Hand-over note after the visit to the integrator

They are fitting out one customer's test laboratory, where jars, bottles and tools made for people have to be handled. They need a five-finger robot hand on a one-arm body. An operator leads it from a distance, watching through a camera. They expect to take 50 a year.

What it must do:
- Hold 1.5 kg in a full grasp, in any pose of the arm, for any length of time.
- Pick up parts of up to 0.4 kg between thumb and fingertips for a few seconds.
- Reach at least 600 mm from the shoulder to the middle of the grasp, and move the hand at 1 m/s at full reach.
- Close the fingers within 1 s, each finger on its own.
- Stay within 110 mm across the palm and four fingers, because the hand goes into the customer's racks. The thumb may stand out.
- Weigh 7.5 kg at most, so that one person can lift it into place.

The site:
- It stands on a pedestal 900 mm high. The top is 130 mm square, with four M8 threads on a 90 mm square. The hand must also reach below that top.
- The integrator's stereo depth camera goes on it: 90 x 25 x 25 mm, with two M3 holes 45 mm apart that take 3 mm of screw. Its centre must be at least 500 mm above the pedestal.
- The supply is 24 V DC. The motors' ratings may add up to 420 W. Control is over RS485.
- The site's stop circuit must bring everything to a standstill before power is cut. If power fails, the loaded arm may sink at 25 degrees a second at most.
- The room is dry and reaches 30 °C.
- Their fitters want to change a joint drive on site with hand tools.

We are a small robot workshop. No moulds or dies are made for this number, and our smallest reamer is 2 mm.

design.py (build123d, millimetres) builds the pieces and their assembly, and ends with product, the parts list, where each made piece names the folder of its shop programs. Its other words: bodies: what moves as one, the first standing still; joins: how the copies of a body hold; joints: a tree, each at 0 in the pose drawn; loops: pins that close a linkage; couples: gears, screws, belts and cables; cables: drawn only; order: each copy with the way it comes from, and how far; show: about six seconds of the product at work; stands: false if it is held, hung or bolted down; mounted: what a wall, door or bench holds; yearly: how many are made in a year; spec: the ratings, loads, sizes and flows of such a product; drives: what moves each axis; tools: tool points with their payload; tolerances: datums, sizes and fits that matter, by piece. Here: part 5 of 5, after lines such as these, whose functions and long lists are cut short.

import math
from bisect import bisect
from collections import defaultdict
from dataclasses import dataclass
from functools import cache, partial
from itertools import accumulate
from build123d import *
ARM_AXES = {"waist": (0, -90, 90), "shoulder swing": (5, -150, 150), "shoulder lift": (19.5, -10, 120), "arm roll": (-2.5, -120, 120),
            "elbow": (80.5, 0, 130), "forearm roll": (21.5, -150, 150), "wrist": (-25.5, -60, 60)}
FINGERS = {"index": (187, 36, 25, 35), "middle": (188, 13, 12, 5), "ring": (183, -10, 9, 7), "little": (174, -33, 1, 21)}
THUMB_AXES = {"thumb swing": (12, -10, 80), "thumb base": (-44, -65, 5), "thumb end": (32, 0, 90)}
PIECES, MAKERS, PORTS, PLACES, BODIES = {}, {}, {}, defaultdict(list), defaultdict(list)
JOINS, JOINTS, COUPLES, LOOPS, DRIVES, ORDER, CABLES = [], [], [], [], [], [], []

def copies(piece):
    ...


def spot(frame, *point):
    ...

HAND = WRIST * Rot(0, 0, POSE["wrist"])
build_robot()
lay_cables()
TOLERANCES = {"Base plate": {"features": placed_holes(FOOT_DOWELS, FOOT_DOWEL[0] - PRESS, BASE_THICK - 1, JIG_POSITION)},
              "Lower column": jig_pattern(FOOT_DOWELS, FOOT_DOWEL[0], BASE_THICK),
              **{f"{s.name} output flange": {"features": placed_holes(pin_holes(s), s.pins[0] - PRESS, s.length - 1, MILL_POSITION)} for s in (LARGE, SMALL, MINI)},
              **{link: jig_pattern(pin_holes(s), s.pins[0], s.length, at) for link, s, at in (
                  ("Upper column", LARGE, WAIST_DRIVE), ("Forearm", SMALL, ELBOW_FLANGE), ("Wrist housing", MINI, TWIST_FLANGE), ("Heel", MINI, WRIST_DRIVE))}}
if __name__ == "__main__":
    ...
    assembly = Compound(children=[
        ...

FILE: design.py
        *copies("Wrist housing"),  # Wrist housing
        *copies("Large housing"),  # Large housing
        *copies("Large stator"),  # Large stator
        *copies("Set screw M2x3"),  # Set screw M2x3
        *copies("Large roller ring"),  # Large roller ring
        *copies("Large rollers"),  # Large rollers
        *copies("Large bearing ring"),  # Large bearing ring
        *copies("Large rear cap"),  # Large rear cap
        *copies("Drive board"),  # Drive board
        *copies("Bus socket"),  # Bus socket
        *copies("Long bus plug"),  # Long bus plug
        *copies("Contact sleeve"),  # Contact sleeve
        *copies("Hard dowel 6x16"),  # Hard dowel 6x16
        *copies("Hard dowel 4x10"),  # Hard dowel 4x10
        *copies("Cap screw M3x30"),  # Cap screw M3x30
        *copies("Cap screw M3x16"),  # Cap screw M3x16
        *copies("Cap screw M2x5"),  # Cap screw M2x5
        *copies("Large output flange"),  # Large output flange
        *copies("Hard dowel 6x35"),  # Hard dowel 6x35
        *copies("Shim 55"),  # Shim 55
        *copies("Snap ring 55"),  # Snap ring 55
        *copies("Large encoder rod"),  # Large encoder rod
        *copies("Output magnet"),  # Output magnet
        *copies("Large eccentric shaft"),  # Large eccentric shaft
        *copies("Large rotor"),  # Large rotor
        *copies("Pole ring 10"),  # Pole ring 10
        *copies("Bearing X55 inner"),  # Bearing X55 inner
        *copies("Bearing X55 outer"),  # Bearing X55 outer
        *copies("Bearing 6801 inner"),  # Bearing 6801 inner
        *copies("Bearing 6801 outer"),  # Bearing 6801 outer
        *copies("Large cycloid disc"),  # Large cycloid disc
        *copies("Bearing 6902 inner"),  # Bearing 6902 inner
        *copies("Bearing 6902 outer"),  # Bearing 6902 outer
        *copies("Limiter M4x6"),  # Limiter M4x6
        *copies("Cap screw M4x12"),  # Cap screw M4x12
        *copies("Medium housing"),  # Medium housing
        *copies("Medium stator"),  # Medium stator
        *copies("Medium roller ring"),  # Medium roller ring
        *copies("Medium rollers"),  # Medium rollers
        *copies("Medium bearing ring"),  # Medium bearing ring
        *copies("Medium rear cap"),  # Medium rear cap
        *copies("Hard dowel 5x12"),  # Hard dowel 5x12
        *copies("Cap screw M3x25"),  # Cap screw M3x25
        *copies("Medium output flange"),  # Medium output flange
        *copies("Hard dowel 5x28"),  # Hard dowel 5x28
        *copies("Shim 45"),  # Shim 45
        *copies("Snap ring 45"),  # Snap ring 45
        *copies("Medium encoder rod"),  # Medium encoder rod
        *copies("Medium eccentric shaft"),  # Medium eccentric shaft
        *copies("Medium rotor"),  # Medium rotor
        *copies("Pole ring 8"),  # Pole ring 8
        *copies("Bearing X45 inner"),  # Bearing X45 inner
        *copies("Bearing X45 outer"),  # Bearing X45 outer
        *copies("Bearing 6800 inner"),  # Bearing 6800 inner
        *copies("Bearing 6800 outer"),  # Bearing 6800 outer
        *copies("Medium cycloid disc"),  # Medium cycloid disc
        *copies("Bearing 6803 inner"),  # Bearing 6803 inner
        *copies("Bearing 6803 outer"),  # Bearing 6803 outer
        *copies("Cap screw M4x10"),  # Cap screw M4x10
        *copies("Bus plug"),  # Bus plug
        *copies("Small housing"),  # Small housing
        *copies("Small stator"),  # Small stator
        *copies("Small roller ring"),  # Small roller ring
        *copies("Small rollers"),  # Small rollers
        *copies("Small bearing ring"),  # Small bearing ring
        *copies("Small rear cap"),  # Small rear cap
        *copies("Cap screw M2.5x25"),  # Cap screw M2.5x25
        *copies("Cap screw M2.5x16"),  # Cap screw M2.5x16
        *copies("Small output flange"),  # Small output flange
        *copies("Hard dowel 4x26"),  # Hard dowel 4x26
        *copies("Shim 40"),  # Shim 40
        *copies("Snap ring 40"),  # Snap ring 40
        *copies("Small encoder rod"),  # Small encoder rod
        *copies("Small eccentric shaft"),  # Small eccentric shaft
        *copies("Small rotor"),  # Small rotor
        *copies("Bearing X40 inner"),  # Bearing X40 inner
        *copies("Bearing X40 outer"),  # Bearing X40 outer
        *copies("Bearing 6700 inner"),  # Bearing 6700 inner
        *copies("Bearing 6700 outer"),  # Bearing 6700 outer
        *copies("Small cycloid disc"),  # Small cycloid disc
        *copies("Bearing 6802 inner"),  # Bearing 6802 inner
        *copies("Bearing 6802 outer"),  # Bearing 6802 outer
        *copies("Limiter M3x5"),  # Limiter M3x5
        *copies("Cap screw M3x10"),  # Cap screw M3x10
        *copies("Limiter M3x4"),  # Limiter M3x4
        *copies("Mini housing"),  # Mini housing
        *copies("Mini stator"),  # Mini stator
        *copies("Mini roller ring"),  # Mini roller ring
        *copies("Mini rollers"),  # Mini rollers
        *copies("Mini bearing ring"),  # Mini bearing ring
        *copies("Mini rear cap"),  # Mini rear cap
        *copies("Mini board"),  # Mini board
        *copies("Mini socket"),  # Mini socket
        *copies("Long mini plug"),  # Long mini plug
        *copies("Mini plug"),  # Mini plug
        *copies("Hard dowel 2.5x8"),  # Hard dowel 2.5x8
        *copies("Cap screw M1.6x18"),  # Cap screw M1.6x18
        *copies("Cap screw M1.6x12"),  # Cap screw M1.6x12
        *copies("Cap screw M2x4"),  # Cap screw M2x4
        *copies("Mini output flange"),  # Mini output flange
        *copies("Hard dowel 2.5x18"),  # Hard dowel 2.5x18
        *copies("Shim 25"),  # Shim 25
        *copies("Snap ring 25"),  # Snap ring 25
        *copies("Mini encoder rod"),  # Mini encoder rod
        *copies("Mini eccentric shaft"),  # Mini eccentric shaft
        *copies("Mini rotor"),  # Mini rotor
        *copies("Pole ring 5"),  # Pole ring 5
        *copies("Bearing X25 inner"),  # Bearing X25 inner
        *copies("Bearing X25 outer"),  # Bearing X25 outer
        *copies("Bearing MR106 inner"),  # Bearing MR106 inner
        *copies("Bearing MR106 outer"),  # Bearing MR106 outer
        *copies("Mini cycloid disc"),  # Mini cycloid disc
        *copies("Bearing 61700 inner"),  # Bearing 61700 inner
        *copies("Bearing 61700 outer"),  # Bearing 61700 outer
        *copies("Limiter M2.5x4"),  # Limiter M2.5x4
        *copies("Cap screw M2.5x8"),  # Cap screw M2.5x8
        *copies("Limiter M2.5x3"),  # Limiter M2.5x3
        *copies("Panel socket M12"),  # Panel socket M12
        *copies("Panel nut M12"),  # Panel nut M12
        *copies("Panel socket M16"),  # Panel socket M16
        *copies("Panel nut M16"),  # Panel nut M16
        *copies("Camera mast"),  # Camera mast
        *copies("Insert M3"),  # Insert M3
        *copies("Camera case"),  # Camera case
        *copies("Camera front"),  # Camera front
        *copies("Cooling sleeve"),  # Cooling sleeve
        *copies("Limiter M5x7"),  # Limiter M5x7
        *copies("Lower liner"),  # Lower liner
        *copies("Grommet 18x10"),  # Grommet 18x10
        *copies("Arm liner"),  # Arm liner
        *copies("Grommet 14x10"),  # Grommet 14x10
        *copies("Forearm roll stop"),  # Forearm roll stop
        *copies("Elbow stop"),  # Elbow stop
        *copies("Insert M2"),  # Insert M2
        *copies("Wrist cap"),  # Wrist cap
        *copies("Countersunk screw M2x5"),  # Countersunk screw M2x5
        *copies("Heel"),  # Heel
        *copies("Palm"),  # Palm
        *copies("Back cover"),  # Back cover
        *copies("Insert M2.5"),  # Insert M2.5
        *copies("Panel socket M8"),  # Panel socket M8
        *copies("Panel nut M8"),  # Panel nut M8
        *copies("Data plug"),  # Data plug
        *copies("Thumb root"),  # Thumb root
        *copies("Swing shaft"),  # Swing shaft
        *copies("Joint pulley"),  # Joint pulley
        *copies("Shim 8"),  # Shim 8
        *copies("Snap ring 8"),  # Snap ring 8
        *copies("Bearing 688 inner"),  # Bearing 688 inner
        *copies("Bearing 688 outer"),  # Bearing 688 outer
        *copies("Long belt"),  # Long belt
        *copies("Finger motor case"),  # Finger motor case
        *copies("Finger motor bell"),  # Finger motor bell
        *copies("Finger motor output"),  # Finger motor output
        *copies("Magnet holder"),  # Magnet holder
        *copies("Finger magnet"),  # Finger magnet
        *copies("Low screw M1.6x5"),  # Low screw M1.6x5
        *copies("Motor pulley"),  # Motor pulley
        *copies("Swing plate"),  # Swing plate
        *copies("Carrier"),  # Carrier
        *copies("Thumb link base"),  # Thumb link base
        *copies("Thumb link lid"),  # Thumb link lid
        *copies("Thumb tip"),  # Thumb tip
        *copies("Axle screw"),  # Axle screw
        *copies("Axle"),  # Axle
        *copies("Middle pulley"),  # Middle pulley
        *copies("Idler pulley"),  # Idler pulley
        *copies("Link pad"),  # Link pad
        *copies("Tensioner"),  # Tensioner
        *copies("Short belt"),  # Short belt
        *copies("Link belt"),  # Link belt
        *copies("Tapping screw 2.2x6.5"),  # Tapping screw 2.2x6.5
        *copies("Tapping screw 2.2x4.5"),  # Tapping screw 2.2x4.5
        *copies("Thumb pad"),  # Thumb pad
        *copies("Bearing MR74 inner"),  # Bearing MR74 inner
        *copies("Bearing MR74 outer"),  # Bearing MR74 outer
        *copies("Idler spacer"),  # Idler spacer
        *copies("Low screw M2x4"),  # Low screw M2x4
        *copies("Finger board"),  # Finger board
        *copies("Digit socket"),  # Digit socket
        *copies("Digit plug"),  # Digit plug
        *copies("Motor socket"),  # Motor socket
        *copies("Motor plug"),  # Motor plug
        *copies("Tapping screw 2.2x22"),  # Tapping screw 2.2x22
        *copies("Countersunk screw M2x6"),  # Countersunk screw M2x6
        *copies("Hand camera"),  # Hand camera
        *copies("Depth sensor"),  # Depth sensor
        *copies("Window"),  # Window
        *copies("Palm pad"),  # Palm pad
        *copies("Main board"),  # Main board
        *copies("Processor module"),  # Processor module
        *copies("Fan"),  # Fan
        *copies("Cap screw M2x10"),  # Cap screw M2x10
        *copies("Thin nut M2"),  # Thin nut M2
        *copies("Finger link base"),  # Finger link base
        *copies("Finger link lid"),  # Finger link lid
        *copies("Middle link"),  # Middle link
        *copies("Fingertip"),  # Fingertip
        *copies("Coupler"),  # Coupler
        *copies("Grip pad"),  # Grip pad
        *copies("Tapping screw 2.2x13"),  # Tapping screw 2.2x13
        *copies("Shoulder screw M2"),  # Shoulder screw M2
        *copies("Grommet 11x6"),  # Grommet 11x6
        *copies("Cap screw M5x12"),  # Cap screw M5x12
        *copies("Upper liner"),  # Upper liner
        *copies("Waist stop"),  # Waist stop
        *copies("Elbow cap"),  # Elbow cap
        *copies("Cap screw M3x8"),  # Cap screw M3x8
    ])

GRASP = {f"{name} {joint}": angle - drawn for name, (_, _, *bent) in FINGERS.items() for joint, angle, drawn in zip(("knuckle", "middle"), (55, 65), bent)}
OPEN = {f"{name} {joint}": -drawn for name, (_, _, *bent) in FINGERS.items() for joint, drawn in zip(("knuckle", "middle"), bent)}

product = {
    "name": "Aeon five-finger hand on its one-arm body",
    "yearly": 50,
    "pieces": PIECES,
    "bodies": BODIES,
    "joins": JOINS,
    "joints": JOINTS,
    "loops": LOOPS,
    "couples": COUPLES,
    # The hand's ratings follow from its 5 W motors and 19.4:1: it wraps the payload, and pinches 0.4 kg
    "drives": DRIVES,
    "tools": [{"on": "Palm-1", "at": spot(HAND, 150, 35, 0), "payload_kg": 1.5}],
    "cables": CABLES,
    "tolerances": TOLERANCES,
    "order": ORDER,
    "stands": False,
    "mounted": ["Base plate-1"],
    "show": [{"move": {**OPEN, "thumb swing": 45, "thumb base": -20, "thumb end": -20, "waist": -20, "shoulder swing": 25, "elbow": -35, "forearm roll": -20, "wrist": 15}, "seconds": 1.5},
             {"move": {**GRASP, "thumb swing": -10, "thumb base": -20, "thumb end": 10}, "seconds": 1},
             {"move": {"waist": 35, "shoulder swing": 35, "shoulder lift": 25, "arm roll": 25, "elbow": 10, "forearm roll": 50, "wrist": 45}, "seconds": 2},
             {"move": {**OPEN, "thumb swing": 45, "thumb end": -20}, "seconds": 1},
             {"move": {joint: 0 for joint in (*ARM_AXES, *THUMB_AXES, *OPEN)}, "seconds": 1.5}],
    "spec": {"grams": 5500 + 200, "volts": 24, "watts": 420},
}
